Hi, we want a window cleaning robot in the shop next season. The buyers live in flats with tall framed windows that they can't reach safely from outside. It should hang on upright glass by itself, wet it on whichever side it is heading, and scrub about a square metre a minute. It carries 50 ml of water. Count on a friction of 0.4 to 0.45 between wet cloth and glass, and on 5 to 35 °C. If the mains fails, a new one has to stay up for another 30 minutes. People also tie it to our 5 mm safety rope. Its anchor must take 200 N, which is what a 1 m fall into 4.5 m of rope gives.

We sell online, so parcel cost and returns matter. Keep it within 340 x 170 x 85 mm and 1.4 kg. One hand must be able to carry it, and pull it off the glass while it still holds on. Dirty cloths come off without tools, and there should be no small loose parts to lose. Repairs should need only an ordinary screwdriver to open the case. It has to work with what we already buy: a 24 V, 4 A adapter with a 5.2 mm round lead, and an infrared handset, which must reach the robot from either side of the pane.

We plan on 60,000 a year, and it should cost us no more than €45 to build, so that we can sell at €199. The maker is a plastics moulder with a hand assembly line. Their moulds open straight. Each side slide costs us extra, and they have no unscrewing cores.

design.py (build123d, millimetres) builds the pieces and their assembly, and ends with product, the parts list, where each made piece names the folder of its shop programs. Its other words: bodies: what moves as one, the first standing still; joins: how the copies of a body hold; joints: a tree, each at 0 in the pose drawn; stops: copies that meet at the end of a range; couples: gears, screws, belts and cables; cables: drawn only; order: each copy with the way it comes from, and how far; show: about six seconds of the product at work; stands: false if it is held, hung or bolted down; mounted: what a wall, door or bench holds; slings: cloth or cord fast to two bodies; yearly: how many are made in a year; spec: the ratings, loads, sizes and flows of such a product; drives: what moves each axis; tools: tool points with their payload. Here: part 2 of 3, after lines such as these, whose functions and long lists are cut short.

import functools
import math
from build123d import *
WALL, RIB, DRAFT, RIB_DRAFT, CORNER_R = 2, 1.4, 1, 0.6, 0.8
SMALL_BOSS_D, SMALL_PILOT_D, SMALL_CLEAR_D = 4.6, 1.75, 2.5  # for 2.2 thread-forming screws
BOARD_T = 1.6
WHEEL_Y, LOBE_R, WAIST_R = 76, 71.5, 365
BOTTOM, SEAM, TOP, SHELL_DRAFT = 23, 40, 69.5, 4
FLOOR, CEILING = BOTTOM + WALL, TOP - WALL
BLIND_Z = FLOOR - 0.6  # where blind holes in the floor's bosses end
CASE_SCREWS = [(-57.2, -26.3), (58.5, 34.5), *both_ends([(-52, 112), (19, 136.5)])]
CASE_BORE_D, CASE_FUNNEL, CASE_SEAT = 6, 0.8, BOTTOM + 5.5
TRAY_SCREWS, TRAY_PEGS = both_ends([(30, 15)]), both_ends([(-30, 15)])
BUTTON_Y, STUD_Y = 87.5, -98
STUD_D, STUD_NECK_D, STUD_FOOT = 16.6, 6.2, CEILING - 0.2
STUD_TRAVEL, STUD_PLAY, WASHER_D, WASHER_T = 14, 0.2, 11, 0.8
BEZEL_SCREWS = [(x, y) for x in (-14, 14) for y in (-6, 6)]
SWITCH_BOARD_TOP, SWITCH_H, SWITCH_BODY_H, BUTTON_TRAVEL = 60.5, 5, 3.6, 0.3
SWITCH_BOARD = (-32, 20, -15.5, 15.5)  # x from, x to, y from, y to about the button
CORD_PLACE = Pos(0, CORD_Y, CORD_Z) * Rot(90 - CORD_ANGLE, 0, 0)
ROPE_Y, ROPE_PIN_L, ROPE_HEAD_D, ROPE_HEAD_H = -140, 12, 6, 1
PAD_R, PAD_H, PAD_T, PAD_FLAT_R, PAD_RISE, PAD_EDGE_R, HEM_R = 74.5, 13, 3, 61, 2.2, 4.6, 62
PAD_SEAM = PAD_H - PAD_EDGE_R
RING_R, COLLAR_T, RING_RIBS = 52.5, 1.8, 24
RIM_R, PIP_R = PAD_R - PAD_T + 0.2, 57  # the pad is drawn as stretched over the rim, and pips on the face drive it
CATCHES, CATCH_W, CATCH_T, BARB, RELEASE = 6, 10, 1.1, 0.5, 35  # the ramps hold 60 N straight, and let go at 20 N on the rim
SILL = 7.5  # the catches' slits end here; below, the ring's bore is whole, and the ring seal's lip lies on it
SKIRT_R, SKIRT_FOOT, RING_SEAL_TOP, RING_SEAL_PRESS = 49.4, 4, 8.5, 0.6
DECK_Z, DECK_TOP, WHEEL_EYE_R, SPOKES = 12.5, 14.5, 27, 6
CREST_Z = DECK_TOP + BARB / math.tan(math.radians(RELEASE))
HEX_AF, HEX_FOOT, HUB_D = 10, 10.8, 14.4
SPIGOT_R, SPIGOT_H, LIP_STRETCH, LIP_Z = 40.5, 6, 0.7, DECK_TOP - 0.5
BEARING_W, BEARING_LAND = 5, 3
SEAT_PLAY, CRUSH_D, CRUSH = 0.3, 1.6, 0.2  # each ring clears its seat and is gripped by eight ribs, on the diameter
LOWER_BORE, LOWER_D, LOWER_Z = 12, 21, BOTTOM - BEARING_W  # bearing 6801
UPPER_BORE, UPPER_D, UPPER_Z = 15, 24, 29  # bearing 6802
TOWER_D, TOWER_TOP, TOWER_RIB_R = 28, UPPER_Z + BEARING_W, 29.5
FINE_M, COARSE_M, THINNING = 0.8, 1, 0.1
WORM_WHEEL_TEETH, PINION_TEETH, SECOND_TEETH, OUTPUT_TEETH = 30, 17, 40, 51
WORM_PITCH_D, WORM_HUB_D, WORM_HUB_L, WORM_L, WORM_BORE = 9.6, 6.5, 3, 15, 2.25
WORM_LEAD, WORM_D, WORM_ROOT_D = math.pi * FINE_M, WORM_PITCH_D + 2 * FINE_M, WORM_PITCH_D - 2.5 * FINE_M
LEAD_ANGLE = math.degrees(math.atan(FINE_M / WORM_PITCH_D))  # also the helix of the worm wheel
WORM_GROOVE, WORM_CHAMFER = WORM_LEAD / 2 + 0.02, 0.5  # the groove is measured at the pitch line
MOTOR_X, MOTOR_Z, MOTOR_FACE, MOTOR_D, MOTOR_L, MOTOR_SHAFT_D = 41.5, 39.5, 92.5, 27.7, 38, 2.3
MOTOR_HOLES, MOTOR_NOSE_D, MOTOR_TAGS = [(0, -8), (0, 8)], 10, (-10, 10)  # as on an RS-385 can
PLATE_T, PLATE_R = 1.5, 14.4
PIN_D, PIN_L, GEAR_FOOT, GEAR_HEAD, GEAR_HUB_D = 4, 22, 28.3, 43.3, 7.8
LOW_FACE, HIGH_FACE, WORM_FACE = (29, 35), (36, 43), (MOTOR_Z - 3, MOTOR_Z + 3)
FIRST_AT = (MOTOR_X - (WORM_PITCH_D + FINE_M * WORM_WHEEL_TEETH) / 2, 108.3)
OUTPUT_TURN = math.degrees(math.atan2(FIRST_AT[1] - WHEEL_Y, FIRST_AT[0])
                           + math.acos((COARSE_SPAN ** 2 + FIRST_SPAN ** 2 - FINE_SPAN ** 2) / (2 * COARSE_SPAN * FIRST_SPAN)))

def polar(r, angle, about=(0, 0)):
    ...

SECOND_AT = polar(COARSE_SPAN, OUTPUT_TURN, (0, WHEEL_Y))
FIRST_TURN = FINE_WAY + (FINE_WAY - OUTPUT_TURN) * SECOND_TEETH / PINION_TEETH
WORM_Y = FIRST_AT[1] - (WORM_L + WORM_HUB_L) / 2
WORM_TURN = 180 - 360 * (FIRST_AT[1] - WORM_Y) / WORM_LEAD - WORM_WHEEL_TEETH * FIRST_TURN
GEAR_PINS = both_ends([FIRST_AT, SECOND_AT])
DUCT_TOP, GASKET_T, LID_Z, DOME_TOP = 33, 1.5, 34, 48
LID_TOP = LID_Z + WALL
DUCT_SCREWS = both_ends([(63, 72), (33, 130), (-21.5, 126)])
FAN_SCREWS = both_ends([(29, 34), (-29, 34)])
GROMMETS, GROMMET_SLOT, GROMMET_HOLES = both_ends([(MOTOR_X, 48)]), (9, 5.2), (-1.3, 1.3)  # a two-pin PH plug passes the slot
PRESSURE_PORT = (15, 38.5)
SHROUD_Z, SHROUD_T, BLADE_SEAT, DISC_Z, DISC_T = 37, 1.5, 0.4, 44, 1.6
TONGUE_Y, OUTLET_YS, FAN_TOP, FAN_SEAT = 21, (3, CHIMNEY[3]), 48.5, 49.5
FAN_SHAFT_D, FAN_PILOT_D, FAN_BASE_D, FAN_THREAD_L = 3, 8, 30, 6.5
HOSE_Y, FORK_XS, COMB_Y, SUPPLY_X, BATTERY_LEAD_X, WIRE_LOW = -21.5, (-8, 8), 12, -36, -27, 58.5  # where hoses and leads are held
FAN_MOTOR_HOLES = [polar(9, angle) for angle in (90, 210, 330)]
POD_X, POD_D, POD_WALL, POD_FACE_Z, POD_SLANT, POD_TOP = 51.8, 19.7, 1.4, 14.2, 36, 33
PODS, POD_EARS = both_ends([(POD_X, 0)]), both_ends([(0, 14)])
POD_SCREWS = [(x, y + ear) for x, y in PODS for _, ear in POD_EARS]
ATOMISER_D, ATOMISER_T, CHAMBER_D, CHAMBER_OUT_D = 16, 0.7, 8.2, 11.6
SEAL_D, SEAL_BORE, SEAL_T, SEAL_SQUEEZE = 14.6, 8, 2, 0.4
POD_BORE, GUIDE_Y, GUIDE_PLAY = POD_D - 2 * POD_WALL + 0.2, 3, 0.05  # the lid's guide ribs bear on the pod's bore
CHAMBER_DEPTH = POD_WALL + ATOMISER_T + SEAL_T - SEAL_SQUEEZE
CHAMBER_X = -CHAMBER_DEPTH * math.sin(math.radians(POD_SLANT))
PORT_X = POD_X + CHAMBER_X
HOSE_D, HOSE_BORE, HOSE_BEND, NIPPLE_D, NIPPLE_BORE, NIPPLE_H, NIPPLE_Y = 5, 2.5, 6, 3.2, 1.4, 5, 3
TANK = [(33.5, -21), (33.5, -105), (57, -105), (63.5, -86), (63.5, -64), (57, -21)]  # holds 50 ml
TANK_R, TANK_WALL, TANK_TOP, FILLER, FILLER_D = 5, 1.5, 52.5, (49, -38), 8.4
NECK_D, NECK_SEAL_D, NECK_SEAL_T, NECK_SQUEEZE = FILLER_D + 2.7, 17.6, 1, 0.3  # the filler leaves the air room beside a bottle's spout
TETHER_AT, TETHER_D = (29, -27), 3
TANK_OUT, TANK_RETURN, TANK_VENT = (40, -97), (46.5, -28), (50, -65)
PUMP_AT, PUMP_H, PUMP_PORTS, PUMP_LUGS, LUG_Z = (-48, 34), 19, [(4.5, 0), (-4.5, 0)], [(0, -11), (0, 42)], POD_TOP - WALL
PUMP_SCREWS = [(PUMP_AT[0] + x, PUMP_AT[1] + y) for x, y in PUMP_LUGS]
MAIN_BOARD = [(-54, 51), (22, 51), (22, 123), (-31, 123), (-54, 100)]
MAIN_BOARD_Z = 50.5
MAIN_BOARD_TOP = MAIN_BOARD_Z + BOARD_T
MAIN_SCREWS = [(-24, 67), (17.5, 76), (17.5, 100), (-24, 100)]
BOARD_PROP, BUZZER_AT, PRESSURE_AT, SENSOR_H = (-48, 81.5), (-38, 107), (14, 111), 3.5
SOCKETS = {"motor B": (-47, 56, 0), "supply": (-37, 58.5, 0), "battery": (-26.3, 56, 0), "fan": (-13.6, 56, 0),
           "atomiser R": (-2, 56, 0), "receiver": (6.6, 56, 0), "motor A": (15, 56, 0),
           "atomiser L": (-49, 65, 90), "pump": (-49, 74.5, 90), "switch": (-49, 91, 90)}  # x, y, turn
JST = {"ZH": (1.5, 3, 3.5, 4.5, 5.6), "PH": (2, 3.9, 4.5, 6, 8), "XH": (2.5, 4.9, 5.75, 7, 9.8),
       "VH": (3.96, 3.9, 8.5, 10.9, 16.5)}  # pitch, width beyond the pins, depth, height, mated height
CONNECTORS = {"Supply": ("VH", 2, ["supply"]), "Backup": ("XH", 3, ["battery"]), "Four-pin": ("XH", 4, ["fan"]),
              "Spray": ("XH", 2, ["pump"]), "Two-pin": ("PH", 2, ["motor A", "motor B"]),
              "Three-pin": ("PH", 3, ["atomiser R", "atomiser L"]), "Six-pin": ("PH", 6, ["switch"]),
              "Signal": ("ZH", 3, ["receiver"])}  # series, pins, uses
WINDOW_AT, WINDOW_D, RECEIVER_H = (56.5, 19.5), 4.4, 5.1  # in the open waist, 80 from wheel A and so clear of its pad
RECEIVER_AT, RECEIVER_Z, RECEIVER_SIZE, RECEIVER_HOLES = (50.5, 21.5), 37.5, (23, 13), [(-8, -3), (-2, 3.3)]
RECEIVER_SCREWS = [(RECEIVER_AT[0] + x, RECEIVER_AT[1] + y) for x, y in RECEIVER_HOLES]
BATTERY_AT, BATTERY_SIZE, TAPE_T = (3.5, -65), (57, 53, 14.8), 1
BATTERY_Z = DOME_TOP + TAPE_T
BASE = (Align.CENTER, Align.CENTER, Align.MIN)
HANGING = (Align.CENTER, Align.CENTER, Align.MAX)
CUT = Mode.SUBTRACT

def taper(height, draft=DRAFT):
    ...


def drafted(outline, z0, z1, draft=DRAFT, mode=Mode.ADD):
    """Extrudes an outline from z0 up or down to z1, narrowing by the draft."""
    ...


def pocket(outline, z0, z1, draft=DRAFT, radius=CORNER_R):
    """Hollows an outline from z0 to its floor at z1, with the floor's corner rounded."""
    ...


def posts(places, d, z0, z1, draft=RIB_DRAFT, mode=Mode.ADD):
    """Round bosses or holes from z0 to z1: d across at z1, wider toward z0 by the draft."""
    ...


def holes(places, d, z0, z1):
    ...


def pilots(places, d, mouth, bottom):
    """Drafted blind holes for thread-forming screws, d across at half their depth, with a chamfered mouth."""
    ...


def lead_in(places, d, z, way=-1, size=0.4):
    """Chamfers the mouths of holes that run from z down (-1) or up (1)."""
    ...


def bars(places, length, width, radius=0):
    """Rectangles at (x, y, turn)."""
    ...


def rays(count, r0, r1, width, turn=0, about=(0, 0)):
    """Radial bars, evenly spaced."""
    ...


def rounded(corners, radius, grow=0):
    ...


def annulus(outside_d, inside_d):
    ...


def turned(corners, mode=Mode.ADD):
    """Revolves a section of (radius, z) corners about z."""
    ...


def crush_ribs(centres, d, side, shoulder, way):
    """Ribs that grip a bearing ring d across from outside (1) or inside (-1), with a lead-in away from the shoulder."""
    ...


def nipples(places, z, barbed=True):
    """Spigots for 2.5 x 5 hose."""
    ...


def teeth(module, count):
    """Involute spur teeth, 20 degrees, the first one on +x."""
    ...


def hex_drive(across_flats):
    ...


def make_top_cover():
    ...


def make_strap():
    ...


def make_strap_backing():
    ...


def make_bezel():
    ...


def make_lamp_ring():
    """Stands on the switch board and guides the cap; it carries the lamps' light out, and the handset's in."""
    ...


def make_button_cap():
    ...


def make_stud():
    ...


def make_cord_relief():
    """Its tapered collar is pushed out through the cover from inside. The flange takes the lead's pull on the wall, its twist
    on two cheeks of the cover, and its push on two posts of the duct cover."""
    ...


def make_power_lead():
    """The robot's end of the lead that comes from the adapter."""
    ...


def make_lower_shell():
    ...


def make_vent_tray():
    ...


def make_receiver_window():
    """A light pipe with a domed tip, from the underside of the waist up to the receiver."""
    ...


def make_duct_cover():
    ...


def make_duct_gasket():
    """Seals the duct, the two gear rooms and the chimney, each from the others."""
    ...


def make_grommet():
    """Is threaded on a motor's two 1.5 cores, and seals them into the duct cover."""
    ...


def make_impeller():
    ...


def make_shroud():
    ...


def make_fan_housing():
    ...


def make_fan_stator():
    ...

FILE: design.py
def make_fan_rotor():
    r, tip = FAN_SHAFT_D / 2, SHROUD_Z + 1 - FAN_SEAT
    with BuildPart() as rotor:
        turned([(0, tip), (r - 0.3, tip), (r, tip + 0.3), (r, 14.1), (4, 14.1), (4, 15), (12.4, 15), (12.4, 4.5), (14, 4.5), (14, 15.5),
                (13, 16.5), (0, 16.5)])
        holes([polar(8.5, angle) for angle in range(0, 360, 60)], 4, 15, 16.5)
    return rotor.part


# ---------------------------------------------------------------- Drives

def make_drive_motor():
    r = MOTOR_D / 2
    with BuildPart() as motor:
        turned([(1.2, 2.5), (MOTOR_NOSE_D / 2, 2.5), (MOTOR_NOSE_D / 2, 0), (r - 0.8, 0), (r, -0.8), (r, -MOTOR_L),
                (5, -MOTOR_L), (5, -MOTOR_L - 3), (1.2, -MOTOR_L - 3)])
        holes(MOTOR_HOLES, 2.5, -4, 0)
        with Locations(*[(x, 0, -MOTOR_L) for x in MOTOR_TAGS]):  # solder tags
            Box(0.5, 2.8, 4, align=HANGING)
    return motor.part


def make_drive_shaft():
    r = MOTOR_SHAFT_D / 2
    with BuildPart() as shaft:
        turned([(0, 20), (r - 0.2, 20), (r, 19.8), (r, -MOTOR_L - 4), (0, -MOTOR_L - 4)])
    return shaft.part


def make_motor_plate():
    with BuildPart() as plate:
        with BuildSketch() as blank:
            Circle(PLATE_R)
            Rectangle(2 * PLATE_R, MOTOR_Z - FLOOR, align=(Align.CENTER, Align.MIN))
            fillet(blank.vertices().group_by(Axis.Y)[-1], 1.5)
        extrude(amount=PLATE_T)
        holes([(0, 0)], MOTOR_NOSE_D + 0.1, 0, PLATE_T)
        holes(MOTOR_HOLES, 2.7, 0, PLATE_T)
    return plate.part


@functools.cache
def make_worm():
    """Single start, right hand; its lead angle of 4.8 degrees holds the standing wheel."""
    flank, outer = math.tan(math.radians(20)), WORM_D / 2 + 0.3
    half = lambda r: WORM_GROOVE / 2 + (r - WORM_PITCH_D / 2) * flank
    with BuildPart() as groove:
        with BuildSketch(Plane.XZ) as section:
            Polygon((WORM_ROOT_D / 2, -half(WORM_ROOT_D / 2)), (outer, -half(outer)), (outer, half(outer)),
                    (WORM_ROOT_D / 2, half(WORM_ROOT_D / 2)), align=None)
        sweep(section.sketch, Edge.make_helix(WORM_LEAD, WORM_LEAD, WORM_PITCH_D / 2), is_frenet=True)
    with BuildPart() as worm:
        turned([(0, 0), (WORM_HUB_D / 2, 0), (WORM_HUB_D / 2, WORM_HUB_L), (WORM_D / 2 - WORM_CHAMFER, WORM_HUB_L),
                (WORM_D / 2, WORM_HUB_L + WORM_CHAMFER), (WORM_D / 2, WORM_L), (0, WORM_L)])
        for k in range(math.ceil(WORM_L / WORM_LEAD) + 1):
            add(groove.part.moved(Pos(0, 0, k * WORM_LEAD)), mode=CUT)
        holes([(0, 0)], WORM_BORE, 0, WORM_L)
        lead_in([(0, 0)], WORM_BORE, 0, 1)
    return worm.part


def gear_bore():
    holes([(0, 0)], PIN_D + 0.2, GEAR_FOOT, GEAR_HEAD)
    lead_in([(0, 0)], PIN_D + 0.2, GEAR_FOOT, 1, 0.3)


def first_gear_blank():
    """A pinion under the rim of the worm wheel."""
    with BuildPart() as blank:
        posts([(0, 0)], FINE_M * (WORM_WHEEL_TEETH + 2), *WORM_FACE, 0)
        pocket(annulus(18, GEAR_HUB_D + 0.2), WORM_FACE[1], WORM_FACE[0] + WALL)
        drafted(teeth(FINE_M, PINION_TEETH), LOW_FACE[0] - 0.4, WORM_FACE[0], 0)
        posts([(0, 0)], GEAR_HUB_D, WORM_FACE[1], GEAR_HEAD, 0)
        posts([(0, 0)], GEAR_HUB_D, GEAR_FOOT, LOW_FACE[0], 0)
        gear_bore()
    return blank.part


def make_first_gear():
    """The worm wheel's teeth are a right-hand helix at the worm's lead angle."""
    width, pitch_d = WORM_FACE[1] - WORM_FACE[0], FINE_M * WORM_WHEEL_TEETH
    twist = math.degrees(taper(width, LEAD_ANGLE) / (pitch_d / 2))
    with BuildPart() as gear:
        section = Pos(0, 0, WORM_FACE[0]) * Rot(0, 0, -twist / 2) * teeth(FINE_M, WORM_WHEEL_TEETH)
        add(Solid.extrude_linear_with_rotation(section, (0, 0, WORM_FACE[0]), (0, 0, width), twist))
        holes([(0, 0)], pitch_d - 4 * FINE_M, *WORM_FACE)
        with BuildPart():
            add(first_gear_blank())
            posts([(0, 0)], pitch_d - 4 * FINE_M, GEAR_FOOT, GEAR_HEAD, 0, Mode.INTERSECT)
    return gear.part


def make_second_gear():
    """Spur wheel under a pinion."""
    with BuildPart() as gear:
        drafted(teeth(FINE_M, SECOND_TEETH), *LOW_FACE, 0)
        pocket(annulus(26, GEAR_HUB_D + 0.2), LOW_FACE[0], LOW_FACE[1] - WALL)
        drafted(teeth(COARSE_M, PINION_TEETH), LOW_FACE[1], HIGH_FACE[1], 0)
        pocket(annulus(10.8, GEAR_HUB_D - 0.8), HIGH_FACE[1], LOW_FACE[1] + 0.5, radius=0.5)
        posts([(0, 0)], GEAR_HUB_D - 0.8, HIGH_FACE[1], GEAR_HEAD, 0)
        posts([(0, 0)], GEAR_HUB_D, LOW_FACE[0], GEAR_FOOT, 0)
        gear_bore()
    return gear.part


def make_output_gear():
    """With the stepped hollow hub that runs in both bearings and drives the wheel by its hexagon."""
    web, upper, lower = HIGH_FACE[0] + WALL, (UPPER_BORE - SEAT_PLAY) / 2, (LOWER_BORE - SEAT_PLAY) / 2
    with BuildPart() as gear:
        drafted(teeth(COARSE_M, OUTPUT_TEETH), *HIGH_FACE, 0)
        pocket(annulus(44, 12), HIGH_FACE[1], web)
        holes([(0, 0)], 13, web + 3, HIGH_FACE[1])
        drafted(rays(6, 6, 23, RIB), web, web + 3, 0)
        holes([polar(15.5, angle) for angle in range(30, 360, 60)], 8, HIGH_FACE[0], web)
        turned([(0, web + 3), (7, web + 3), (7.1, web), (upper + 1.4, web), (upper + 1.3, TOWER_TOP), (upper, TOWER_TOP),
                (upper, UPPER_Z), (upper - 0.3, BOTTOM), (lower, BOTTOM), (lower - 0.06, LOWER_Z + 0.1), (0, LOWER_Z + 0.1)])
        crush_ribs([(0, 0)], UPPER_BORE, -1, TOWER_TOP, -1)
        crush_ribs([(0, 0)], LOWER_BORE, -1, BOTTOM, -1)
        drafted(hex_drive(HEX_AF - 0.1), LOWER_Z + 0.1, HEX_FOOT, RIB_DRAFT)
        posts([(0, 0)], 9.6, web + 3, BOTTOM + 2, mode=CUT)
        posts([(0, 0)], 7, BOTTOM + 2, LOWER_Z + 1.5, mode=CUT)
        pilots([(0, 0)], 2.75, HEX_FOOT, LOWER_Z + 1.5)
    return gear.part


def make_lip_ring():
    """A V-ring: stretched over the spigot, its lip runs on the wheel's deck."""
    r, heel, bore = SPIGOT_R, BOTTOM - 4.5, SPIGOT_R - LIP_STRETCH
    with BuildPart() as ring:
        turned([(bore, BOTTOM), (r + 2.4, BOTTOM), (r + 2.4, heel + 0.3), (r + 6.4, LIP_Z + 0.6), (r + 5.8, LIP_Z),
                (r + 1.2, heel), (bore, heel)])
    return ring.part


def make_ring_seal():
    """Is glued round the wheel's skirt. Its lip shuts the pad ring's bore below the catches, and the vacuum presses it on."""
    bore, heel, foot = SKIRT_R + 0.08, SKIRT_R + 1.4, SKIRT_FOOT + 0.2
    edge = RING_R + RING_SEAL_PRESS
    with BuildPart() as seal:
        turned([(bore, RING_SEAL_TOP), (heel, RING_SEAL_TOP), (heel, foot + 1.2), (edge - 0.55, SILL - 0.5), (edge, SILL - 1),
                (heel + 0.1, foot), (bore, foot)])
    return seal.part


def make_wheel():
    spoke_foot, hub_foot = PAD_T + 2.5, HEX_FOOT - WALL
    with BuildPart() as wheel:
        posts([(0, 0)], 2 * (RING_R + COLLAR_T), DECK_Z, DECK_TOP, 0)
        drafted(rays(CATCHES, RING_R - 0.15, RING_R + 4, CATCH_W + 0.4), DECK_Z, DECK_TOP, 0, CUT)
        posts([(0, 0)], 2 * SKIRT_R, DECK_Z, SKIRT_FOOT)
        # Ribs centre the pad ring, and back the ring seal
        drafted(rays(3 * CATCHES, SKIRT_R - 1, RING_R - 0.15, RIB, 60 / CATCHES), DECK_Z, RING_SEAL_TOP, 2)
        posts([(0, 0)], 2 * SKIRT_R - 3.4, SKIRT_FOOT, DECK_Z, mode=CUT)
        holes([(0, 0)], 2 * WHEEL_EYE_R, DECK_Z, DECK_TOP)
        drafted(rays(SPOKES, HUB_D / 2 - 1, SKIRT_R - 1, WALL), DECK_TOP, spoke_foot, RIB_DRAFT)
        drafted(rays(SPOKES, WHEEL_EYE_R + 1, SKIRT_R - 1, RIB, 180 / SPOKES), DECK_Z, spoke_foot, RIB_DRAFT)
        posts([(0, 0)], HUB_D + 0.8, DECK_TOP, hub_foot)
        posts([(0, 0)], HUB_D, DECK_TOP, LOWER_Z - 0.1)
        drafted(hex_drive(HEX_AF + 0.05), LOWER_Z, HEX_FOOT, RIB_DRAFT, CUT)
        holes([(0, 0)], 3.8, hub_foot, HEX_FOOT)
    return wheel.part


def pad_section(inset=0, r=None):
    """Half the pad's outline, or of what lies so far inside it and reaches out to r."""
    r = r or PAD_R - inset
    lift = (r - PAD_FLAT_R) * PAD_RISE / (PAD_R - PAD_FLAT_R)
    with BuildSketch(Plane.XZ) as section:
        Polygon((0, inset), (PAD_FLAT_R, inset), (r, inset + lift), (r, PAD_H - inset), (0, PAD_H - inset), align=None)
        fillet([v for v in section.vertices() if v.X > r - 1], PAD_EDGE_R - inset)
        fillet([v for v in section.vertices() if abs(v.X - PAD_FLAT_R) < 0.1], 25 - inset)
    return section.sketch


def make_pad():
    """The microfibre face, drawn over the ring's rim."""
    with BuildPart() as pad:
        revolve(pad_section(), Axis.Z)
        revolve(pad_section(PAD_T), Axis.Z, mode=CUT)
        split(bisect_by=Plane.XY.offset(PAD_SEAM), keep=Keep.BOTTOM)
    return pad.part


def make_pad_hem():
    """The elastic hem, which is sewn to the face and closes behind the rim."""
    with BuildPart() as hem:
        revolve(pad_section(), Axis.Z)
        revolve(pad_section(PAD_T), Axis.Z, mode=CUT)
        split(bisect_by=Plane.XY.offset(PAD_SEAM))
        holes([(0, 0)], 2 * HEM_R, PAD_SEAM, PAD_H)
        fillet(hem.edges().filter_by(lambda edge: abs(edge.length - 2 * math.pi * HEM_R) < 0.1).sort_by(Axis.Z)[0], PAD_T - 0.2)
    return hem.part

def make_pad_ring():
    floor, rim, collar = PAD_T + COLLAR_T, PAD_H - PAD_T, RING_R + COLLAR_T
    crest, ramp_z, tip = RING_R - 0.15 - BARB, DECK_TOP - 0.2, CREST_Z + 1.9
    with BuildPart() as trough:
        turned([(collar + 0.15, floor), (PAD_FLAT_R - 0.5, floor), (RIM_R - 2.2, floor + 1.6), (RIM_R - 2, rim + 1), (collar, rim + 1)])
        drafted(rays(RING_RIBS, RING_R, PAD_R, 1.2, 180 / RING_RIBS), floor - 1, rim - 0.4, RIB_DRAFT, CUT)
    with BuildPart() as catches:
        turned([(RING_R + 0.1, SILL - 0.5), (RING_R + CATCH_T + 0.2, SILL - 0.5), (RING_R + CATCH_T, tip), (RING_R + 0.15, tip),
                (crest, CREST_Z + 0.3), (crest, CREST_Z), (RING_R - 0.01, ramp_z)])
        drafted(rays(CATCHES, RING_R - 3, RING_R + 4, CATCH_W + 0.2), 0, tip + 1, RIB_DRAFT, Mode.INTERSECT)
    with BuildPart() as ring:
        revolve(pad_section(PAD_T, RIM_R), Axis.Z)
        add(trough.part, mode=CUT)
        posts([(0, 0)], 2 * collar, floor, DECK_Z)
        drafted(rays(CATCHES, RING_R - 3, collar + 0.6, CATCH_W + 2.4), DECK_TOP, SILL, RIB_DRAFT, CUT)
        add(catches.part)
        posts([(0, 0)], 2 * RING_R, PAD_T - 1, ramp_z, mode=CUT)
        posts([polar(PIP_R, 360 * k / RING_RIBS) for k in range(RING_RIBS)], 0.8, PAD_T, PAD_T - 0.7, 25)
    return ring.part


# ---------------------------------------------------------------- Spray

def pod_face(depth=0):
    """The plane of the pod's slanted face, or one so far behind it; its z points out along the spray."""
    way = Vector(math.sin(math.radians(POD_SLANT)), 0, -math.cos(math.radians(POD_SLANT)))
    return Plane(Vector(0, 0, POD_FACE_Z) - way * depth, (0, 1, 0), way)


def pod_flange():
    with BuildSketch() as sketch:
        Circle(POD_D / 2)
        SlotCenterPoint((0, 0), POD_EARS[0], 6)
    return sketch.sketch


def pod_plug(d, top, depth):
    """A drafted round, d across at the pod's top, cut off parallel to its face."""
    with BuildPart() as plug:
        posts([(0, 0)], d - 2 * taper(POD_TOP, 0.55), top, 0, 0.55)
        split(bisect_by=pod_face(depth), keep=Keep.BOTTOM)
    return plug.part


def make_nozzle_pod():
    with BuildPart() as pod:
        add(pod_plug(POD_D, POD_TOP - WALL, 0))
        fillet(pod.faces().sort_by(Axis.Z)[0].edges(), 0.6)
        drafted(pod_flange(), POD_TOP - WALL, POD_TOP, 0)
        add(pod_plug(POD_BORE, POD_TOP, POD_WALL), mode=CUT)
        with BuildPart():  # a ledge that places the disc
            add(pod_plug(POD_D - POD_WALL, POD_TOP, POD_WALL - 0.3))
            split(bisect_by=pod_face(POD_WALL + ATOMISER_T - 0.2))
            split(bisect_by=Plane.YZ.offset(pod_face(POD_WALL).origin.X + polar(ATOMISER_D / 2, POD_SLANT)[0] + 0.05))
        with Locations(pod_face(POD_WALL)):
            Cone(3.5, 3.5 + taper(POD_WALL, POD_SLANT + 2), POD_WALL, align=BASE, mode=CUT)
        holes(POD_EARS, SMALL_CLEAR_D, POD_TOP - WALL, POD_TOP)
    return pod.part


def make_atomiser():
    with BuildPart() as disc:
        Cylinder(ATOMISER_D / 2, ATOMISER_T, align=HANGING)
    return disc.part


def make_nozzle_seal():
    """Lies squeezed between the disc and the lid's chamber."""
    with BuildPart() as seal:
        drafted(annulus(SEAL_D, SEAL_BORE), 0, SEAL_T, 0)
    return seal.part


def make_nozzle_lid():
    """Its tube is the water chamber, and presses seal and disc on the pod's face."""
    chamber = [(CHAMBER_X, 0)]
    with BuildPart() as lid:
        posts(chamber, CHAMBER_OUT_D, POD_TOP, POD_FACE_Z - 2)
        with BuildPart():  # two guide ribs take the side thrust of the slanted seal
            drafted(bars([(-POD_BORE / 2, y, 0) for y in (-GUIDE_Y, GUIDE_Y)], CHAMBER_D, RIB), POD_TOP, POD_FACE_Z - 2, RIB_DRAFT)
            add(pod_plug(POD_BORE - 2 * GUIDE_PLAY, POD_TOP, 0), mode=Mode.INTERSECT)
        posts(chamber, CHAMBER_D, POD_FACE_Z - 2, POD_TOP, mode=CUT)
        split(bisect_by=pod_face(CHAMBER_DEPTH), keep=Keep.BOTTOM)
        drafted(pod_flange(), POD_TOP, POD_TOP + WALL, 0)
        nipples([(CHAMBER_X, y) for y in (-NIPPLE_Y, NIPPLE_Y)], POD_TOP + WALL)
        holes(POD_EARS, SMALL_CLEAR_D, POD_TOP, POD_TOP + WALL)
        drafted(bars([(POD_D / 2, 0, 0)], 10.6, 3, 1), POD_TOP, POD_TOP + WALL, 0, CUT)  # way for the disc's wires
    return lid.part


def make_tank():
    with BuildPart() as tank:
        drafted(rounded(TANK, TANK_R), TANK_TOP, FLOOR, RIB_DRAFT)
        fillet(tank.edges().group_by(Axis.Z)[0], TANK_WALL)
        pocket(rounded(TANK, TANK_R, -TANK_WALL), TANK_TOP, FLOOR + TANK_WALL, RIB_DRAFT)
        posts([FILLER], NECK_D, FLOOR, BOTTOM, DRAFT)
        holes([FILLER], FILLER_D, BOTTOM, FLOOR + TANK_WALL)
        lead_in([FILLER], FILLER_D, BOTTOM, 1, 0.3)
    return tank.part


def make_tank_lid():
    top = TANK_TOP + TANK_WALL
    with BuildPart() as lid:
        drafted(rounded(TANK, TANK_R), TANK_TOP, top, 0)
        drafted(rounded(TANK, TANK_R, -TANK_WALL - 0.1), TANK_TOP, TANK_TOP - 1.5, 2)
        drafted(rounded(TANK, TANK_R, -TANK_WALL - 1.2), TANK_TOP - 1.5, TANK_TOP, 0, CUT)
        posts([TANK_OUT], 5, TANK_TOP, FLOOR + 3)  # dip pipe
        posts([TANK_OUT], 2.4, FLOOR + 3, TANK_TOP, 0.5, CUT)
        nipples([TANK_OUT, TANK_RETURN], top)
        holes([TANK_VENT], 2, TANK_TOP, top)  # lets air in as the water goes, under the vent patch
    return lid.part


def make_vent_patch():
    with BuildPart() as patch:
        Cylinder(4, 0.3, align=BASE)
    return patch.part


def make_neck_seal():
    """Keeps water that is spilt at the filler out of the body."""
    with BuildPart() as seal:
        drafted(annulus(NECK_SEAL_D, NECK_D + 0.1), 0, NECK_SEAL_T, 0)
    return seal.part


def make_fill_plug():
    """Hangs by its tether from a button that is drawn through the shell."""
    r, inside, face = FILLER_D / 2, FLOOR + TANK_WALL, BOTTOM - 2.2
    anchor = (TETHER_AT[0] - FILLER[0], TETHER_AT[1] - FILLER[1])
    way, reach = math.degrees(math.atan2(anchor[1], anchor[0])), math.hypot(*anchor)
    with BuildPart() as plug:
        drafted(bars([(*polar(reach / 2, way), way)], reach, 3), face, face + 1.2, 0)
        drafted(bars([(*polar(-8, way), way)], 11, 7, 2.5), face, face + 1.2, 0)  # pull tab
        turned([(0, face), (r + 2.3, face), (r + 2.3, BOTTOM), (r + 0.3, BOTTOM), (r + 0.3, inside), (r + 0.7, inside + 0.3),
                (r - 0.4, inside + 1.8), (r - 1.7, inside + 1.8), (r - 1.7, BOTTOM), (0, BOTTOM)])
        posts([anchor], TETHER_D + 2.4, face, BOTTOM, 0)
        posts([anchor], TETHER_D, BOTTOM, FLOOR, 0)
        posts([anchor], TETHER_D - 1, FLOOR, FLOOR + 3, 22)
    return plug.part


def make_pump():
    top = FLOOR + PUMP_H
    with BuildPart() as pump:
        drafted(bars([(0, 1, 0)], 20, 16, 3), FLOOR + 1, top, 0)
        with BuildSketch(Plane.XZ.offset(-9)):
            with Locations((0, FLOOR + 10)):
                Circle(10)
                Rectangle(20, 15.4, mode=Mode.INTERSECT)
        extrude(amount=-28)
        drafted(bars([(0, 15.5, 90)], 59, 6, 2.9), LUG_Z, LUG_Z + WALL, 0)
        holes(PUMP_LUGS, SMALL_CLEAR_D, LUG_Z, LUG_Z + WALL)
        with Locations((-7, 37, FLOOR + 15), (7, 37, FLOOR + 15)):  # solder tags
            Box(1.6, 5, 0.4)
        nipples(PUMP_PORTS, top)
        with Locations((0, 0, top - WALL)):  # valve chamber
            Box(12, 5, 4, align=HANGING, mode=CUT)
    return pump.part


def hose(*corners):
    """2.5 x 5 silicone hose that starts upward from a spigot."""
    with BuildPart() as tube:
        with BuildLine() as path:
            FilletPolyline(*corners, radius=HOSE_BEND)
        with BuildSketch(Plane(corners[0])):
            Circle(HOSE_D / 2)
            Circle(HOSE_BORE / 2, mode=CUT)
        sweep(path=path.line)
    return tube.part


HOSE_HIGH, HOSE_MID, HOSE_LOW = 64.8, 56, 52
TANK_SEAT, PUMP_SEAT, POD_SEAT = TANK_TOP + TANK_WALL + 0.5, FLOOR + PUMP_H + 0.5, POD_TOP + WALL + 0.5
PUMP_IN, PUMP_OUT = ((PUMP_AT[0] + x, PUMP_AT[1] + y) for x, y in PUMP_PORTS)


# The pump runs whenever the motion sensor finds the cord end lowest, so that the dip pipe is under water. The water goes round:
# tank, pump, left chamber, right chamber and back. It enters each chamber at the lower spigot (-y) and leaves by the upper one,
# which drives the air out: only a bubble stays, 3.7 above the mesh's middle. The pump's valves hold the 0.8 ml until the next run.
def make_suction_hose():
    return hose((*TANK_OUT, TANK_SEAT), (*TANK_OUT, HOSE_HIGH), (TANK_OUT[0], HOSE_Y, HOSE_HIGH), (-22, HOSE_Y, HOSE_HIGH),
                (PUMP_IN[0], 0, HOSE_HIGH), (*PUMP_IN, HOSE_HIGH), (*PUMP_IN, PUMP_SEAT))


def make_feed_hose():
    return hose((*PUMP_OUT, PUMP_SEAT), (*PUMP_OUT, HOSE_MID), (-PORT_X, -NIPPLE_Y, HOSE_MID), (-PORT_X, -NIPPLE_Y, POD_SEAT))


def make_cross_hose():
    return hose((-PORT_X, NIPPLE_Y, POD_SEAT), (-PORT_X, NIPPLE_Y, HOSE_LOW), (-28, NIPPLE_Y, HOSE_LOW), (-14, HOSE_Y, HOSE_LOW),
                (14, HOSE_Y, HOSE_LOW), (28, -NIPPLE_Y, HOSE_LOW), (PORT_X, -NIPPLE_Y, HOSE_LOW), (PORT_X, -NIPPLE_Y, POD_SEAT))


def make_return_hose():
    return hose((PORT_X, NIPPLE_Y, POD_SEAT), (PORT_X, NIPPLE_Y, HOSE_MID + 2), (TANK_RETURN[0], -14, HOSE_HIGH),
                (*TANK_RETURN, HOSE_HIGH), (*TANK_RETURN, TANK_SEAT))


def make_pressure_hose():
    """Lies between the main board's edge and the hump over motor A."""
    x = MAIN_BOARD[1][0] + 3.5
    return hose((*PRESSURE_PORT, LID_TOP + 0.5), (*PRESSURE_PORT, HOSE_LOW), (x, 47, HOSE_LOW), (x, 86, HOSE_LOW),
                (x + 3, PRESSURE_AT[1], HOSE_HIGH), (*PRESSURE_AT, HOSE_HIGH), (*PRESSURE_AT, MAIN_BOARD_TOP + SENSOR_H + 0.5))


# ---------------------------------------------------------------- Electrics

def make_main_board():
    with BuildPart() as board:
        drafted(rounded(MAIN_BOARD, 2), 0, BOARD_T, 0)
        holes(MAIN_SCREWS, SMALL_CLEAR_D, 0, BOARD_T)
        x, y, _ = SOCKETS["supply"]
        holes([(x + side * JST["VH"][0] / 2, y) for side in (-1, 1)], 1.7, 0, BOARD_T)  # for the VH header's posts
    return board.part


def make_switch_board():
    x0, x1, y0, y1 = SWITCH_BOARD
    with BuildPart() as board:
        drafted(rounded([(x0, y0), (x1, y0), (x1, y1), (x0, y1)], 2), 0, BOARD_T, 0)
        holes(BEZEL_SCREWS, 2.2, 0, BOARD_T)
    return board.part


def make_receiver_board():
    with BuildPart() as board:
        drafted(bars([(0, 0, 0)], *RECEIVER_SIZE, 2), 0, BOARD_T, 0)
        holes(RECEIVER_HOLES, SMALL_CLEAR_D, 0, BOARD_T)
    return board.part


def make_pressure_sensor():
    with BuildPart() as sensor:
        Box(7, 7, SENSOR_H, align=BASE)
        nipples([(0, 0)], SENSOR_H)
    return sensor.part


def make_switch():
    with BuildPart() as switch:
        Box(6, 6, SWITCH_BODY_H, align=BASE)
        holes([(0, 0)], 3.6, 1.5 - BUTTON_TRAVEL, SWITCH_BODY_H)
    return switch.part


def make_switch_plunger():
    with BuildPart() as plunger:
        posts([(0, 0)], 3.5, 1.5, SWITCH_H, 0)
    return plunger.part


def make_battery():
    """Four 14500 cells side by side in a sleeve."""
    width, length, height = BATTERY_SIZE
    with BuildPart() as pack:
        with BuildSketch(Plane.XZ):
            with Locations((0, height / 2)):
                SlotOverall(width, height)
        extrude(amount=length / 2, both=True)
        fillet(pack.edges().filter_by(Plane.XZ), 1)
    return pack.part


def make_battery_tape():
    with BuildPart() as tape:
        drafted(bars([(0, 0, 0)], 40, 36, 3), 0, TAPE_T, 0)
    return tape.part


# ---------------------------------------------------------------- Standard parts

def cross_recess(z, size):
    with Locations((0, 0, z)):
        for turn in (0, 90):
            Box(size, size / 4, size, rotation=(0, 0, turn), mode=CUT)


def tapping_screw(d, length):
    head, high = 0.95 * d, 0.83 * d
    with BuildPart() as screw:
        turned([(0, -length), (0.1 * d, -length), (d / 2, 0.8 * d - length), (d / 2, 0),
                (head, 0), (head, 0.55 * high), (0.65 * head, high), (0, high)])
        cross_recess(high, d)
    return screw.part


def make_case_screw():
    return tapping_screw(2.9, 19)


def make_duct_screw():
    return tapping_screw(2.9, 9.5)


def make_housing_screw():
    return tapping_screw(2.9, 13)


def make_wheel_screw():
    return tapping_screw(3.5, 13)


def make_stud_screw():
    return tapping_screw(2.9, 6.5)


def make_stud_washer():
    with BuildPart() as washer:
        drafted(annulus(WASHER_D, 3.7), 0, WASHER_T, 0)
    return washer.part


def make_pod_screw():
    return tapping_screw(2.2, 9.5)


def make_small_screw():
    return tapping_screw(2.2, 6.5)


def make_bezel_screw():
    return tapping_screw(2, 9.5)


def make_motor_screw():
    with BuildPart() as screw:
        turned([(0, -4), (0.95, -4), (1.25, -3.7), (1.25, 0), (2.5, 0), (2.5, 0.9), (1.45, 2.1), (0, 2.1)])
        cross_recess(2.1, 2.5)
    return screw.part


def make_fan_screw():
    with BuildPart() as screw:
        turned([(0, -8), (1.2, -8), (1.5, -7.7), (1.5, -1.86), (3.36, 0), (0, 0)])
        drafted(hex_drive(2), -1.1, 0, 0, CUT)
    return screw.part


def make_gear_pin():
    r = PIN_D / 2
    with BuildPart() as pin:
        turned([(0, 0), (r - 0.4, 0), (r, 0.4), (r, PIN_L - 0.4), (r - 0.4, PIN_L), (0, PIN_L)])
    return pin.part


def make_rope_pin():
    r, head = PIN_D / 2, ROPE_HEAD_D / 2
    with BuildPart() as pin:
        turned([(0, -ROPE_PIN_L), (r - 0.5, -ROPE_PIN_L), (r, 0.9 - ROPE_PIN_L), (r, 0), (head, 0), (head, ROPE_HEAD_H - 0.4),
                (head - 0.4, ROPE_HEAD_H), (0, ROPE_HEAD_H)])
    return pin.part


def inner_ring(bore):
    with BuildPart() as ring:
        posts([(0, 0)], bore + 2.9, 0, BEARING_W, 0)
        holes([(0, 0)], bore, 0, BEARING_W)
    return ring.part


def outer_ring(bore, d):
    seal, land, r = bore / 2 + 1.5, d / 2 - 1.5, d / 2
    with BuildPart() as ring:
        turned([(seal, 0.3), (land, 0.3), (land, 0), (r - 0.3, 0), (r, 0.3), (r, BEARING_W - 0.3), (r - 0.3, BEARING_W), (land, BEARING_W),
                (land, BEARING_W - 0.3), (seal, BEARING_W - 0.3)])
    return ring.part


def make_lower_inner_ring():
    return inner_ring(LOWER_BORE)


def make_lower_outer_ring():
    return outer_ring(LOWER_BORE, LOWER_D)


def make_upper_inner_ring():
    return inner_ring(UPPER_BORE)


def make_upper_outer_ring():
    return outer_ring(UPPER_BORE, UPPER_D)


def socket(kind):
    """JST header, slotted for its plug's key."""
    series, pins, _ = CONNECTORS[kind]
    pitch, ends, depth, height, _ = JST[series]
    width = (pins - 1) * pitch + ends
    with BuildPart() as header:
        Box(width, depth, height, align=BASE)
        with Locations((0, 0, 1)):
            Box(width - 1, depth - 1, height, align=BASE, mode=CUT)
        with Locations((0, depth / 2 - 0.25, 2)):
            Box(1.6, 1, height, align=BASE, mode=CUT)
    return header.part


def plug(kind):
    series, pins, _ = CONNECTORS[kind]
    pitch, ends, depth, height, mated = JST[series]
    width = (pins - 1) * pitch + ends
    with BuildPart() as housing:
        drafted(bars([(0, 0, 0)], width - 0.96, depth - 0.96), 1, height, 0)
        drafted(bars([(0, 0, 0)], width, depth), height + 0.1, mated, 0)
        drafted(bars([(0, 0, 0)], width - 1.2, depth - 1.2), height, height + 0.1, 0)
        drafted(bars([(0, depth / 2 - 0.35, 0)], 1.4, 0.6), 2.5, height, 0)
    return housing.part


def make_supply_socket():
    return socket("Supply")


def make_supply_plug():
    return plug("Supply")


def make_backup_socket():
    return socket("Backup")


def make_backup_plug():
    return plug("Backup")


def make_four_pin_socket():
    return socket("Four-pin")


def make_four_pin_plug():
    return plug("Four-pin")


def make_spray_socket():
    return socket("Spray")


def make_spray_plug():
    return plug("Spray")


def make_two_pin_socket():
    return socket("Two-pin")


def make_two_pin_plug():
    return plug("Two-pin")


def make_three_pin_socket():
    return socket("Three-pin")


def make_three_pin_plug():
    return plug("Three-pin")


def make_six_pin_socket():
    return socket("Six-pin")


def make_six_pin_plug():
    return plug("Six-pin")


def make_signal_socket():
    return socket("Signal")


def make_signal_plug():
    return plug("Signal")


# ---------------------------------------------------------------- Assembly

ENDS = [Location(), Rot(0, 0, 180)]
HUBS = [end * Pos(0, WHEEL_Y) * Rot(0, 0, OUTPUT_TURN) for end in ENDS]
MOTORS = [end * Pos(MOTOR_X, MOTOR_FACE, MOTOR_Z) * Rot(-90, 0, 0) for end in ENDS]
NOZZLES = [end * Pos(POD_X, 0) for end in ENDS]
BUTTON = Pos(0, BUTTON_Y)
UPWARD = Rot(180, 0, 0)
PLUGGED = {kind: [Pos(*SOCKETS[use][:2], MAIN_BOARD_TOP) * Rot(0, 0, SOCKETS[use][2]) for use in uses]
           for kind, (_, _, uses) in CONNECTORS.items()}
PLUGGED["Supply"][0] *= Pos(0, -1.5, JST["VH"][2] / 2) * Rot(90, 0, 0)

if __name__ == "__main__":
    first_gear, second_gear, output_gear, worm = make_first_gear(), make_second_gear(), make_output_gear(), make_worm()
    wheel, pad_ring, pad, lip_ring = make_wheel(), make_pad_ring(), make_pad(), make_lip_ring()
    motor, shaft, plate, grommet = make_drive_motor(), make_drive_shaft(), make_motor_plate(), make_grommet()
    pod, atomiser, seal, nozzle_lid = make_nozzle_pod(), make_atomiser(), make_nozzle_seal(), make_nozzle_lid()
    hem, ring_seal, gear_pin = make_pad_hem(), make_ring_seal(), make_gear_pin()
    case_screw, duct_screw, wheel_screw, pod_screw = make_case_screw(), make_duct_screw(), make_wheel_screw(), make_pod_screw()
    small_screw, bezel_screw, motor_screw, fan_screw = make_small_screw(), make_bezel_screw(), make_motor_screw(), make_fan_screw()
    assembly = Compound(children=[
        Location() * make_lower_shell(),  # Lower shell-1
        Location() * make_vent_tray(),  # Vent tray-1
        *[Pos(*at, FLOOR) * small_screw for at in TRAY_SCREWS],  # Small screw
        *[hub * Pos(0, 0, LOWER_Z) * make_lower_outer_ring() for hub in HUBS],  # Lower outer ring
        *[hub * Pos(0, 0, LOWER_Z) * make_lower_inner_ring() for hub in HUBS],  # Lower inner ring
        *[hub * Pos(0, 0, UPPER_Z) * make_upper_outer_ring() for hub in HUBS],  # Upper outer ring
        *[hub * Pos(0, 0, UPPER_Z) * make_upper_inner_ring() for hub in HUBS],  # Upper inner ring
        *[Pos(*at, BLIND_Z) * gear_pin for at in GEAR_PINS],  # Gear pin
        Pos(0, ROPE_Y, LID_Z) * make_rope_pin(),  # Rope pin-1
        *[hub * output_gear for hub in HUBS],  # Output gear
        *[end * Pos(*SECOND_AT) * Rot(0, 0, OUTPUT_TURN) * second_gear for end in ENDS],  # Second gear
        *[end * Pos(*FIRST_AT) * Rot(0, 0, FIRST_TURN) * first_gear for end in ENDS],  # First gear
        *[place * motor for place in MOTORS],  # Drive motor
        *[place * shaft for place in MOTORS],  # Drive shaft
        *[place * plate for place in MOTORS],  # Motor plate
        *[place * Pos(*at, PLATE_T) * motor_screw for place in MOTORS for at in MOTOR_HOLES],  # Motor screw
        *[place * Pos(0, 0, WORM_Y - MOTOR_FACE) * Rot(0, 0, WORM_TURN) * worm for place in MOTORS],  # Worm
        Location() * make_duct_gasket(),  # Duct gasket-1
        Location() * make_duct_cover(),  # Duct cover-1
        *[Pos(*at, DOME_TOP) * grommet for at in GROMMETS],  # Grommet
        *[Pos(*at, LID_TOP) * duct_screw for at in DUCT_SCREWS],  # Duct screw
        Location() * make_fan_housing(),  # Fan housing-1
        Pos(0, 0, FAN_SEAT) * make_fan_stator(),  # Fan stator-1
        Pos(0, 0, FAN_SEAT) * make_fan_rotor(),  # Fan rotor-1
        *[Pos(*at, FAN_TOP - WALL) * UPWARD * fan_screw for at in FAN_MOTOR_HOLES],  # Fan screw
        Location() * make_impeller(),  # Impeller-1
        Location() * make_shroud(),  # Shroud-1
        *[Pos(*at, LID_TOP + WALL) * make_housing_screw() for at in FAN_SCREWS],  # Housing screw
        *[place * pod for place in NOZZLES],  # Nozzle pod
        *[place * pod_face(POD_WALL).location * atomiser for place in NOZZLES],  # Atomiser
        *[place * pod_face(CHAMBER_DEPTH + SEAL_SQUEEZE / 2).location * seal for place in NOZZLES],  # Nozzle seal
        *[place * nozzle_lid for place in NOZZLES],  # Nozzle lid
        *[Pos(*at, POD_TOP + WALL) * pod_screw for at in POD_SCREWS],  # Pod screw
        Pos(*FILLER, FLOOR - NECK_SEAL_T + NECK_SQUEEZE) * make_neck_seal(),  # Neck seal-1
        Location() * make_tank(),  # Tank-1
        Location() * make_tank_lid(),  # Tank lid-1
        Pos(*TANK_VENT, TANK_TOP + TANK_WALL) * make_vent_patch(),  # Vent patch-1
        Pos(*FILLER) * make_fill_plug(),  # Fill plug-1
        Pos(*PUMP_AT) * make_pump(),  # Pump-1
        *[Pos(*at, LUG_Z + WALL) * small_screw for at in PUMP_SCREWS],  # Small screw
        Pos(*WINDOW_AT) * make_receiver_window(),  # Receiver window-1
        Pos(*RECEIVER_AT, RECEIVER_Z) * make_receiver_board(),  # Receiver board-1
        *[Pos(*at, RECEIVER_Z + BOARD_T) * small_screw for at in RECEIVER_SCREWS],  # Small screw
        Pos(0, 0, MAIN_BOARD_Z) * make_main_board(),  # Main board-1
        Pos(*PRESSURE_AT, MAIN_BOARD_TOP) * make_pressure_sensor(),  # Pressure sensor-1
        *[place * make_supply_socket() for place in PLUGGED["Supply"]],  # Supply socket
        *[place * make_supply_plug() for place in PLUGGED["Supply"]],  # Supply plug
        *[place * make_backup_socket() for place in PLUGGED["Backup"]],  # Backup socket
        *[place * make_backup_plug() for place in PLUGGED["Backup"]],  # Backup plug
        *[place * make_four_pin_socket() for place in PLUGGED["Four-pin"]],  # Four-pin socket
        *[place * make_four_pin_plug() for place in PLUGGED["Four-pin"]],  # Four-pin plug
        *[place * make_spray_socket() for place in PLUGGED["Spray"]],  # Spray socket
        *[place * make_spray_plug() for place in PLUGGED["Spray"]],  # Spray plug
        *[place * make_two_pin_socket() for place in PLUGGED["Two-pin"]],  # Two-pin socket
        *[place * make_two_pin_plug() for place in PLUGGED["Two-pin"]],  # Two-pin plug
        *[place * make_three_pin_socket() for place in PLUGGED["Three-pin"]],  # Three-pin socket
        *[place * make_three_pin_plug() for place in PLUGGED["Three-pin"]],  # Three-pin plug
        *[place * make_six_pin_socket() for place in PLUGGED["Six-pin"]],  # Six-pin socket
        *[place * make_six_pin_plug() for place in PLUGGED["Six-pin"]],  # Six-pin plug
        *[place * make_signal_socket() for place in PLUGGED["Signal"]],  # Signal socket
        *[place * make_signal_plug() for place in PLUGGED["Signal"]],  # Signal plug
        *[Pos(*at, MAIN_BOARD_TOP) * small_screw for at in MAIN_SCREWS],  # Small screw
        Pos(BATTERY_AT[0], BATTERY_AT[1] - 4, DOME_TOP) * make_battery_tape(),  # Battery tape-1
        Pos(*BATTERY_AT, BATTERY_Z) * make_battery(),  # Battery-1
        Location() * make_cross_hose(),  # Cross hose-1
        Location() * make_feed_hose(),  # Feed hose-1
        Location() * make_return_hose(),  # Return hose-1
        Location() * make_suction_hose(),  # Suction hose-1
        Location() * make_pressure_hose(),  # Pressure hose-1
        Location() * make_top_cover(),  # Top cover-1
        Location() * make_strap_backing(),  # Strap backing-1
        Location() * make_strap(),  # Strap-1
        BUTTON * make_bezel(),  # Bezel-1
        BUTTON * make_lamp_ring(),  # Lamp ring-1
        BUTTON * make_button_cap(),  # Button cap-1
        BUTTON * Pos(0, 0, SWITCH_BOARD_TOP - BOARD_T) * make_switch_board(),  # Switch board-1
        BUTTON * Pos(0, 0, SWITCH_BOARD_TOP) * make_switch(),  # Switch-1
        BUTTON * Pos(0, 0, SWITCH_BOARD_TOP) * make_switch_plunger(),  # Switch plunger-1
        *[BUTTON * Pos(*at, SWITCH_BOARD_TOP - BOARD_T) * UPWARD * bezel_screw for at in BEZEL_SCREWS],  # Bezel screw
        Pos(0, STUD_Y) * make_stud(),  # Stud-1
        Pos(0, STUD_Y, STUD_FOOT - WASHER_T) * make_stud_washer(),  # Stud washer-1
        Pos(0, STUD_Y, STUD_FOOT - WASHER_T) * UPWARD * make_stud_screw(),  # Stud screw-1
        CORD_PLACE * make_cord_relief(),  # Cord relief-1
        CORD_PLACE * make_power_lead(),  # Power lead-1
        *[Pos(*at, CASE_SEAT) * UPWARD * case_screw for at in CASE_SCREWS],  # Case screw
        *[hub * lip_ring for hub in HUBS],  # Lip ring
        *[hub * wheel for hub in HUBS],  # Wheel
        *[hub * ring_seal for hub in HUBS],  # Ring seal
        *[hub * Pos(0, 0, HEX_FOOT - WALL) * UPWARD * wheel_screw for hub in HUBS],  # Wheel screw
        *[hub * pad_ring for hub in HUBS],  # Pad ring
        *[hub * pad for hub in HUBS],  # Pad
        *[hub * hem for hub in HUBS],  # Pad hem
    ])


def made(folder, material, finish, **more):
    return {"folder": folder, "material": material, "finish": finish, **more}


def bought(name, material, finish, grams, **more):
    return {"bought": name, "material": material, "finish": finish, "grams": grams, **more}


def copies(name, *numbers):
    return [f"{name}-{n}" for n in numbers]

def put(names, way=(0, 0, 1), travel=50):
    return {"put": [names] if isinstance(names, str) else names, "from": list(way), "travel": travel}


def group(name, first, *steps):
    return {"group": name, "steps": [{"put": [first] if isinstance(first, str) else first}, *steps]}


def tapped(places, d, pitch, z0, z1):
    return [{"male": False, "d": d, "pitch": pitch, "from": [*at, z0], "to": [*at, z1]} for at in places]


BLACK, GREY, WHITE, BLUE = "#1b1b1c plastic", "#4a4a4c plastic", "white plastic", "#58a6dc fabric"
DRIVE_MOTOR = "RS-385 brushed DC motor 24 V 15 W, 8700 rpm idle, 14 mN m at 0.64 A, knurled shaft in a ball race that takes the thrust"
FAN_MOTOR = "brushless outer-rotor fan motor 12 to 24 V 45 W, 1700 rpm/V, with speed-controlled driver, 24000 rpm, 14 mN m, knurled shaft"
SWITCH = "tactile switch 6 x 6 x 5 with return dome, 6 N"
HOSE = dict(material="silicone", finish="clear", tube=HOSE_D)
PIECES = {
    "Top cover": made("top_cover", "ABS", BLACK),
    "Lower shell": made("lower_shell", "ABS", GREY),
    "Vent tray": made("vent_tray", "ABS", GREY),
    "Strap": made("strap", "leather", "#a8754a leather"),
    "Strap backing": made("strap_backing", "fabric", "#a8754a fabric"),  # woven polyester, 90 N a mm of width
    "Bezel": made("bezel", "ABS", BLACK),
    "Lamp ring": made("lamp_ring", "PC", "#2a2a2c plastic"),  # smoked, translucent
    "Button cap": made("button_cap", "ABS", "#333335 plastic"),
    "Stud": made("stud", "ABS", BLACK),
    "Cord relief": made("cord_relief", "TPE", BLACK),
    "Duct cover": made("duct_cover", "ABS", BLACK),
    "Duct gasket": made("duct_gasket", "foam", "dark grey foam"),
    "Grommet": made("grommet", "silicone", "black rubber"),
    "Fan housing": made("fan_housing", "ABS", BLACK),
    "Impeller": made("impeller", "PA6-GF30", "light grey plastic"),
    "Shroud": made("shroud", "PA6-GF30", "light grey plastic"),
    "Motor plate": made("motor_plate", "galvanised steel DX51D", "zinc steel"),
    "Worm": made("worm", "brass C360", "brass"),
    "First gear": made("first_gear", "acetal (POM)", WHITE),
    "Second gear": made("second_gear", "PA6", "#e6dfc8 plastic"),
    "Output gear": made("output_gear", "acetal (POM)", WHITE),
    "Lip ring": made("lip_ring", "silicone", "black rubber"),
    "Wheel": made("wheel", "ABS", BLACK),
    "Ring seal": made("ring_seal", "rubber EPDM", "black rubber"),
    "Pad ring": made("pad_ring", "ABS", BLACK),
    "Pad": made("pad", "fabric", BLUE),
    "Pad hem": made("pad_hem", "fabric", BLUE),
    "Nozzle pod": made("nozzle_pod", "ABS", "#262627 plastic"),
    "Nozzle seal": made("nozzle_seal", "silicone", "white rubber"),
    "Nozzle lid": made("nozzle_lid", "ABS", BLACK),
    "Tank": made("tank", "ABS", WHITE),
    "Tank lid": made("tank_lid", "ABS", WHITE),
    "Fill plug": made("fill_plug", "silicone", "black rubber"),
    "Neck seal": made("neck_seal", "foam", "dark grey foam"),
    "Receiver window": made("receiver_window", "PC", "#2a1418 plastic"),
    "Battery tape": made("battery_tape", "foam", "dark grey foam"),
    "Main board": made("main_board", "FR4", "green"),
    "Switch board": made("switch_board", "FR4", "green"),
    "Receiver board": made("receiver_board", "FR4", "green"),
    "Drive motor": bought(DRIVE_MOTOR, "steel", "zinc steel", 78, threads=tapped(MOTOR_HOLES, 2.5, 0.45, 0, -4)),
    "Drive shaft": bought(DRIVE_MOTOR, "steel", "steel", 2),
    "Fan stator": bought(FAN_MOTOR, "aluminium", "aluminium", 34, threads=tapped(FAN_MOTOR_HOLES, 3, 0.5, 0, FAN_THREAD_L)),
    "Fan rotor": bought(FAN_MOTOR, "steel", "steel", 22),
    "Pump": bought("micro diaphragm water pump 5 V 1 W, on its foot bracket", "plastic", WHITE, 28),
    "Atomiser": bought("piezo mesh atomiser disc 16 mm, 160 kHz 1.5 W", "stainless steel", "blackened steel", 1),
    "Battery": bought("Li-ion pack 4S 14500, 14.8 V 800 mAh, with protection and balancing board, 3 A fuse and thermistor",
                      "plastic", "#1450c8 plastic", 84),
    "Pressure sensor": bought("gauge pressure sensor XGZP6859D, 0 to -10 kPa, I2C", "plastic", BLACK, 0.5),
    "Switch": bought(SWITCH, "plastic", BLACK, 0.2),
    "Switch plunger": bought(SWITCH, "plastic", BLACK, 0.1),
    "Power lead": bought("DC lead 2 x 0.75 mm2, 24 V 6 A", "PVC", BLACK, 1),
    "Vent patch": bought("self-adhesive vent membrane 8 mm, oleophobic", "plastic", WHITE, 0.02),
    "Suction hose": bought("silicone hose 2.5 x 5, 224 long", grams=3.8, **HOSE),
    "Feed hose": bought("silicone hose 2.5 x 5, 64 long", grams=1.1, **HOSE),
    "Cross hose": bought("silicone hose 2.5 x 5, 148 long", grams=2.5, **HOSE),
    "Return hose": bought("silicone hose 2.5 x 5, 62 long", grams=1, **HOSE),
    "Pressure hose": bought("silicone hose 2.5 x 5, 111 long", grams=1.9, **HOSE),
    # The bearings are of the sealed kind, and part the vacuum under the shell from the gear room
    **{f"Lower {ring} ring": {"bought": "BEARING 6801"} for ring in ("outer", "inner")},
    **{f"Upper {ring} ring": {"bought": "BEARING 6802"} for ring in ("outer", "inner")},
    **{f"{kind} {part}": bought(f"JST {series} {name}, {pins} pins", "plastic", WHITE, 0.15)
       for kind, (series, pins, _) in CONNECTORS.items() for part, name in (("socket", "header"), ("plug", "crimp housing"))},
    "Gear pin": {"bought": f"ISO2338 {PIN_D}x{PIN_L}", "material": "stainless steel"},
    # The safety rope, 5 thick, is a loose item that the user ties round this pin
    "Rope pin": bought(f"clevis pin ISO 2341 A {PIN_D} x {ROPE_PIN_L}", "stainless steel", "steel", 1.4),
    "Stud washer": bought("large washer DIN 9021 3.7 x 11 x 0.8", "steel", "zinc steel", 0.5),
    "Stud screw": {"bought": "TAPPING 2.9x6.5"},
    "Case screw": {"bought": "TAPPING 2.9x19", "finish": "blackened steel"},
    "Duct screw": {"bought": "TAPPING 2.9x9.5"},
    "Housing screw": {"bought": "TAPPING 2.9x13"},
    "Wheel screw": {"bought": "TAPPING 3.5x13"},
    "Pod screw": {"bought": "TAPPING 2.2x9.5"},
    "Small screw": {"bought": "TAPPING 2.2x6.5"},
    "Bezel screw": {"bought": "TAPPING 2x9.5"},
    "Motor screw": {"bought": "ISO7045 M2.5x4"},  # set with thread lock
    "Fan screw": {"bought": "ISO10642 M3x8"},  # set with thread lock
}

DRIVES = [("A", 1, 1), ("B", 2, -1)]  # letter, copy number, end
UP, DOWN = (0, 0, 1), (0, 0, -1)
RATIO = WORM_WHEEL_TEETH * SECOND_TEETH * OUTPUT_TEETH / PINION_TEETH ** 2
MOTOR_RPM, MOTOR_RATED, MOTOR_PEAK, FAN_RPM = 8700, 0.014, 0.02, 24000  # 25 mN m for each A over 0.08; the bridge stops at 0.92 A
GEAR_EFFICIENCY = 0.42  # the greased worm, at a friction of 0.09, gives 0.46, and the spur stages 0.92
# Each pad presses with 41 N, so at a friction of 0.45 it holds 18.5 N, and scrubs with 1.05 N m; its lip ring adds 0.08.
# The scrubbing pad turns against the body's swing, so that its reaction lifts the body. On an upright pane the gripping pad then
# bears 0.9 (weight) + 0.2 (drag) - 1.05 N m, next to nothing, and 13 N of shear; it keeps its grip down to a friction of 0.33.
WHEEL_RATED, WHEEL_PEAK = (round(torque * RATIO * GEAR_EFFICIENCY, 2) for torque in (MOTOR_RATED, MOTOR_PEAK))
# The robot walks by letting one pad grip the pane while the body swings about it and the other pad scrubs. Here pad B grips.
BODIES, JOINTS, COUPLES, JOINS, DRIVE_STEPS = {"wheel B": []}, [], [], [], []
for letter, n, end in DRIVES:
    pair = (2 * n - 1, 2 * n)
    BODIES |= {
        f"wheel {letter}": [f"{name}-{n}" for name in ("Output gear", "Wheel", "Ring seal", "Wheel screw", "Pad ring", "Pad", "Pad hem",
                                                        "Lower inner ring", "Upper inner ring")],
        f"second gear {letter}": [f"Second gear-{n}"],
        f"first gear {letter}": [f"First gear-{n}"],
        f"worm {letter}": [f"Drive shaft-{n}", f"Worm-{n}"]}
    for name, (x, y, z), axis in (("wheel", (0, WHEEL_Y, FLOOR), UP), ("second gear", (*SECOND_AT, LOW_FACE[1]), UP),
                                  ("first gear", (*FIRST_AT, LOW_FACE[1]), UP), ("worm", (MOTOR_X, MOTOR_FACE, MOTOR_Z), (0, end, 0))):
        joint = {"name": f"{name} {letter}", "type": "hinge", "on": "body", "moves": f"{name} {letter}",
                 "at": [end * x, end * y, z], "axis": list(axis)}
        if joint["name"] == "wheel B":
            JOINTS.insert(0, joint | {"on": "wheel B", "moves": "body", "axis": list(DOWN)})
        else:
            JOINTS.append(joint)
    COUPLES += [
        {"follows": f"second gear {letter}", "drive": f"wheel {letter}", "ratio": -OUTPUT_TEETH / PINION_TEETH,
         "between": [f"Second gear-{n}", f"Output gear-{n}"]},
        {"follows": f"first gear {letter}", "drive": f"second gear {letter}", "ratio": -SECOND_TEETH / PINION_TEETH,
         "between": [f"First gear-{n}", f"Second gear-{n}"]},
        {"follows": f"worm {letter}", "drive": f"first gear {letter}", "ratio": -WORM_WHEEL_TEETH,
         "between": [f"Worm-{n}", f"First gear-{n}"]}]
    JOINS += [[f"Worm-{n}", f"Drive shaft-{n}", "press"], [f"Pad ring-{n}", f"Wheel-{n}", "snap"],
              [f"Lip ring-{n}", "Lower shell-1", "press"], [f"Grommet-{n}", "Duct cover-1", "snap"]]
    JOINS += [[f"Pad hem-{n}", f"Pad-{n}", "sew"], [f"Ring seal-{n}", f"Wheel-{n}", "glue"]]
    JOINS += [[f"{level} {ring} ring-{n}", seat, "press"] for level in ("Lower", "Upper")
              for ring, seat in (("outer", "Lower shell-1"), ("inner", f"Output gear-{n}"))]
    DRIVE_STEPS += [
        put([f"Lower outer ring-{n}", f"Lower inner ring-{n}"], DOWN, 15), put([f"Upper outer ring-{n}", f"Upper inner ring-{n}"], UP, 20),
        put(copies("Gear pin", *pair)), put(f"Second gear-{n}"), put(f"Output gear-{n}"), put(f"First gear-{n}"),
        group(f"motor {letter}", [f"Drive motor-{n}", f"Drive shaft-{n}"], put(f"Motor plate-{n}", (0, end, 0), 30),
              put(copies("Motor screw", *pair), (0, end, 0), 30), put(f"Worm-{n}", (0, end, 0), 20)),
        {"put": [f"@motor {letter}"], "path": [[end * 0.55, 0, 2.2], [0, 0, 50]]}]  # the worm comes into mesh from the side

BODIES |= {"fan": ["Fan rotor-1", "Impeller-1", "Shroud-1"], "button": ["Button cap-1", "Switch plunger-1"],
           "stud": ["Stud-1", "Stud washer-1", "Stud screw-1"]}
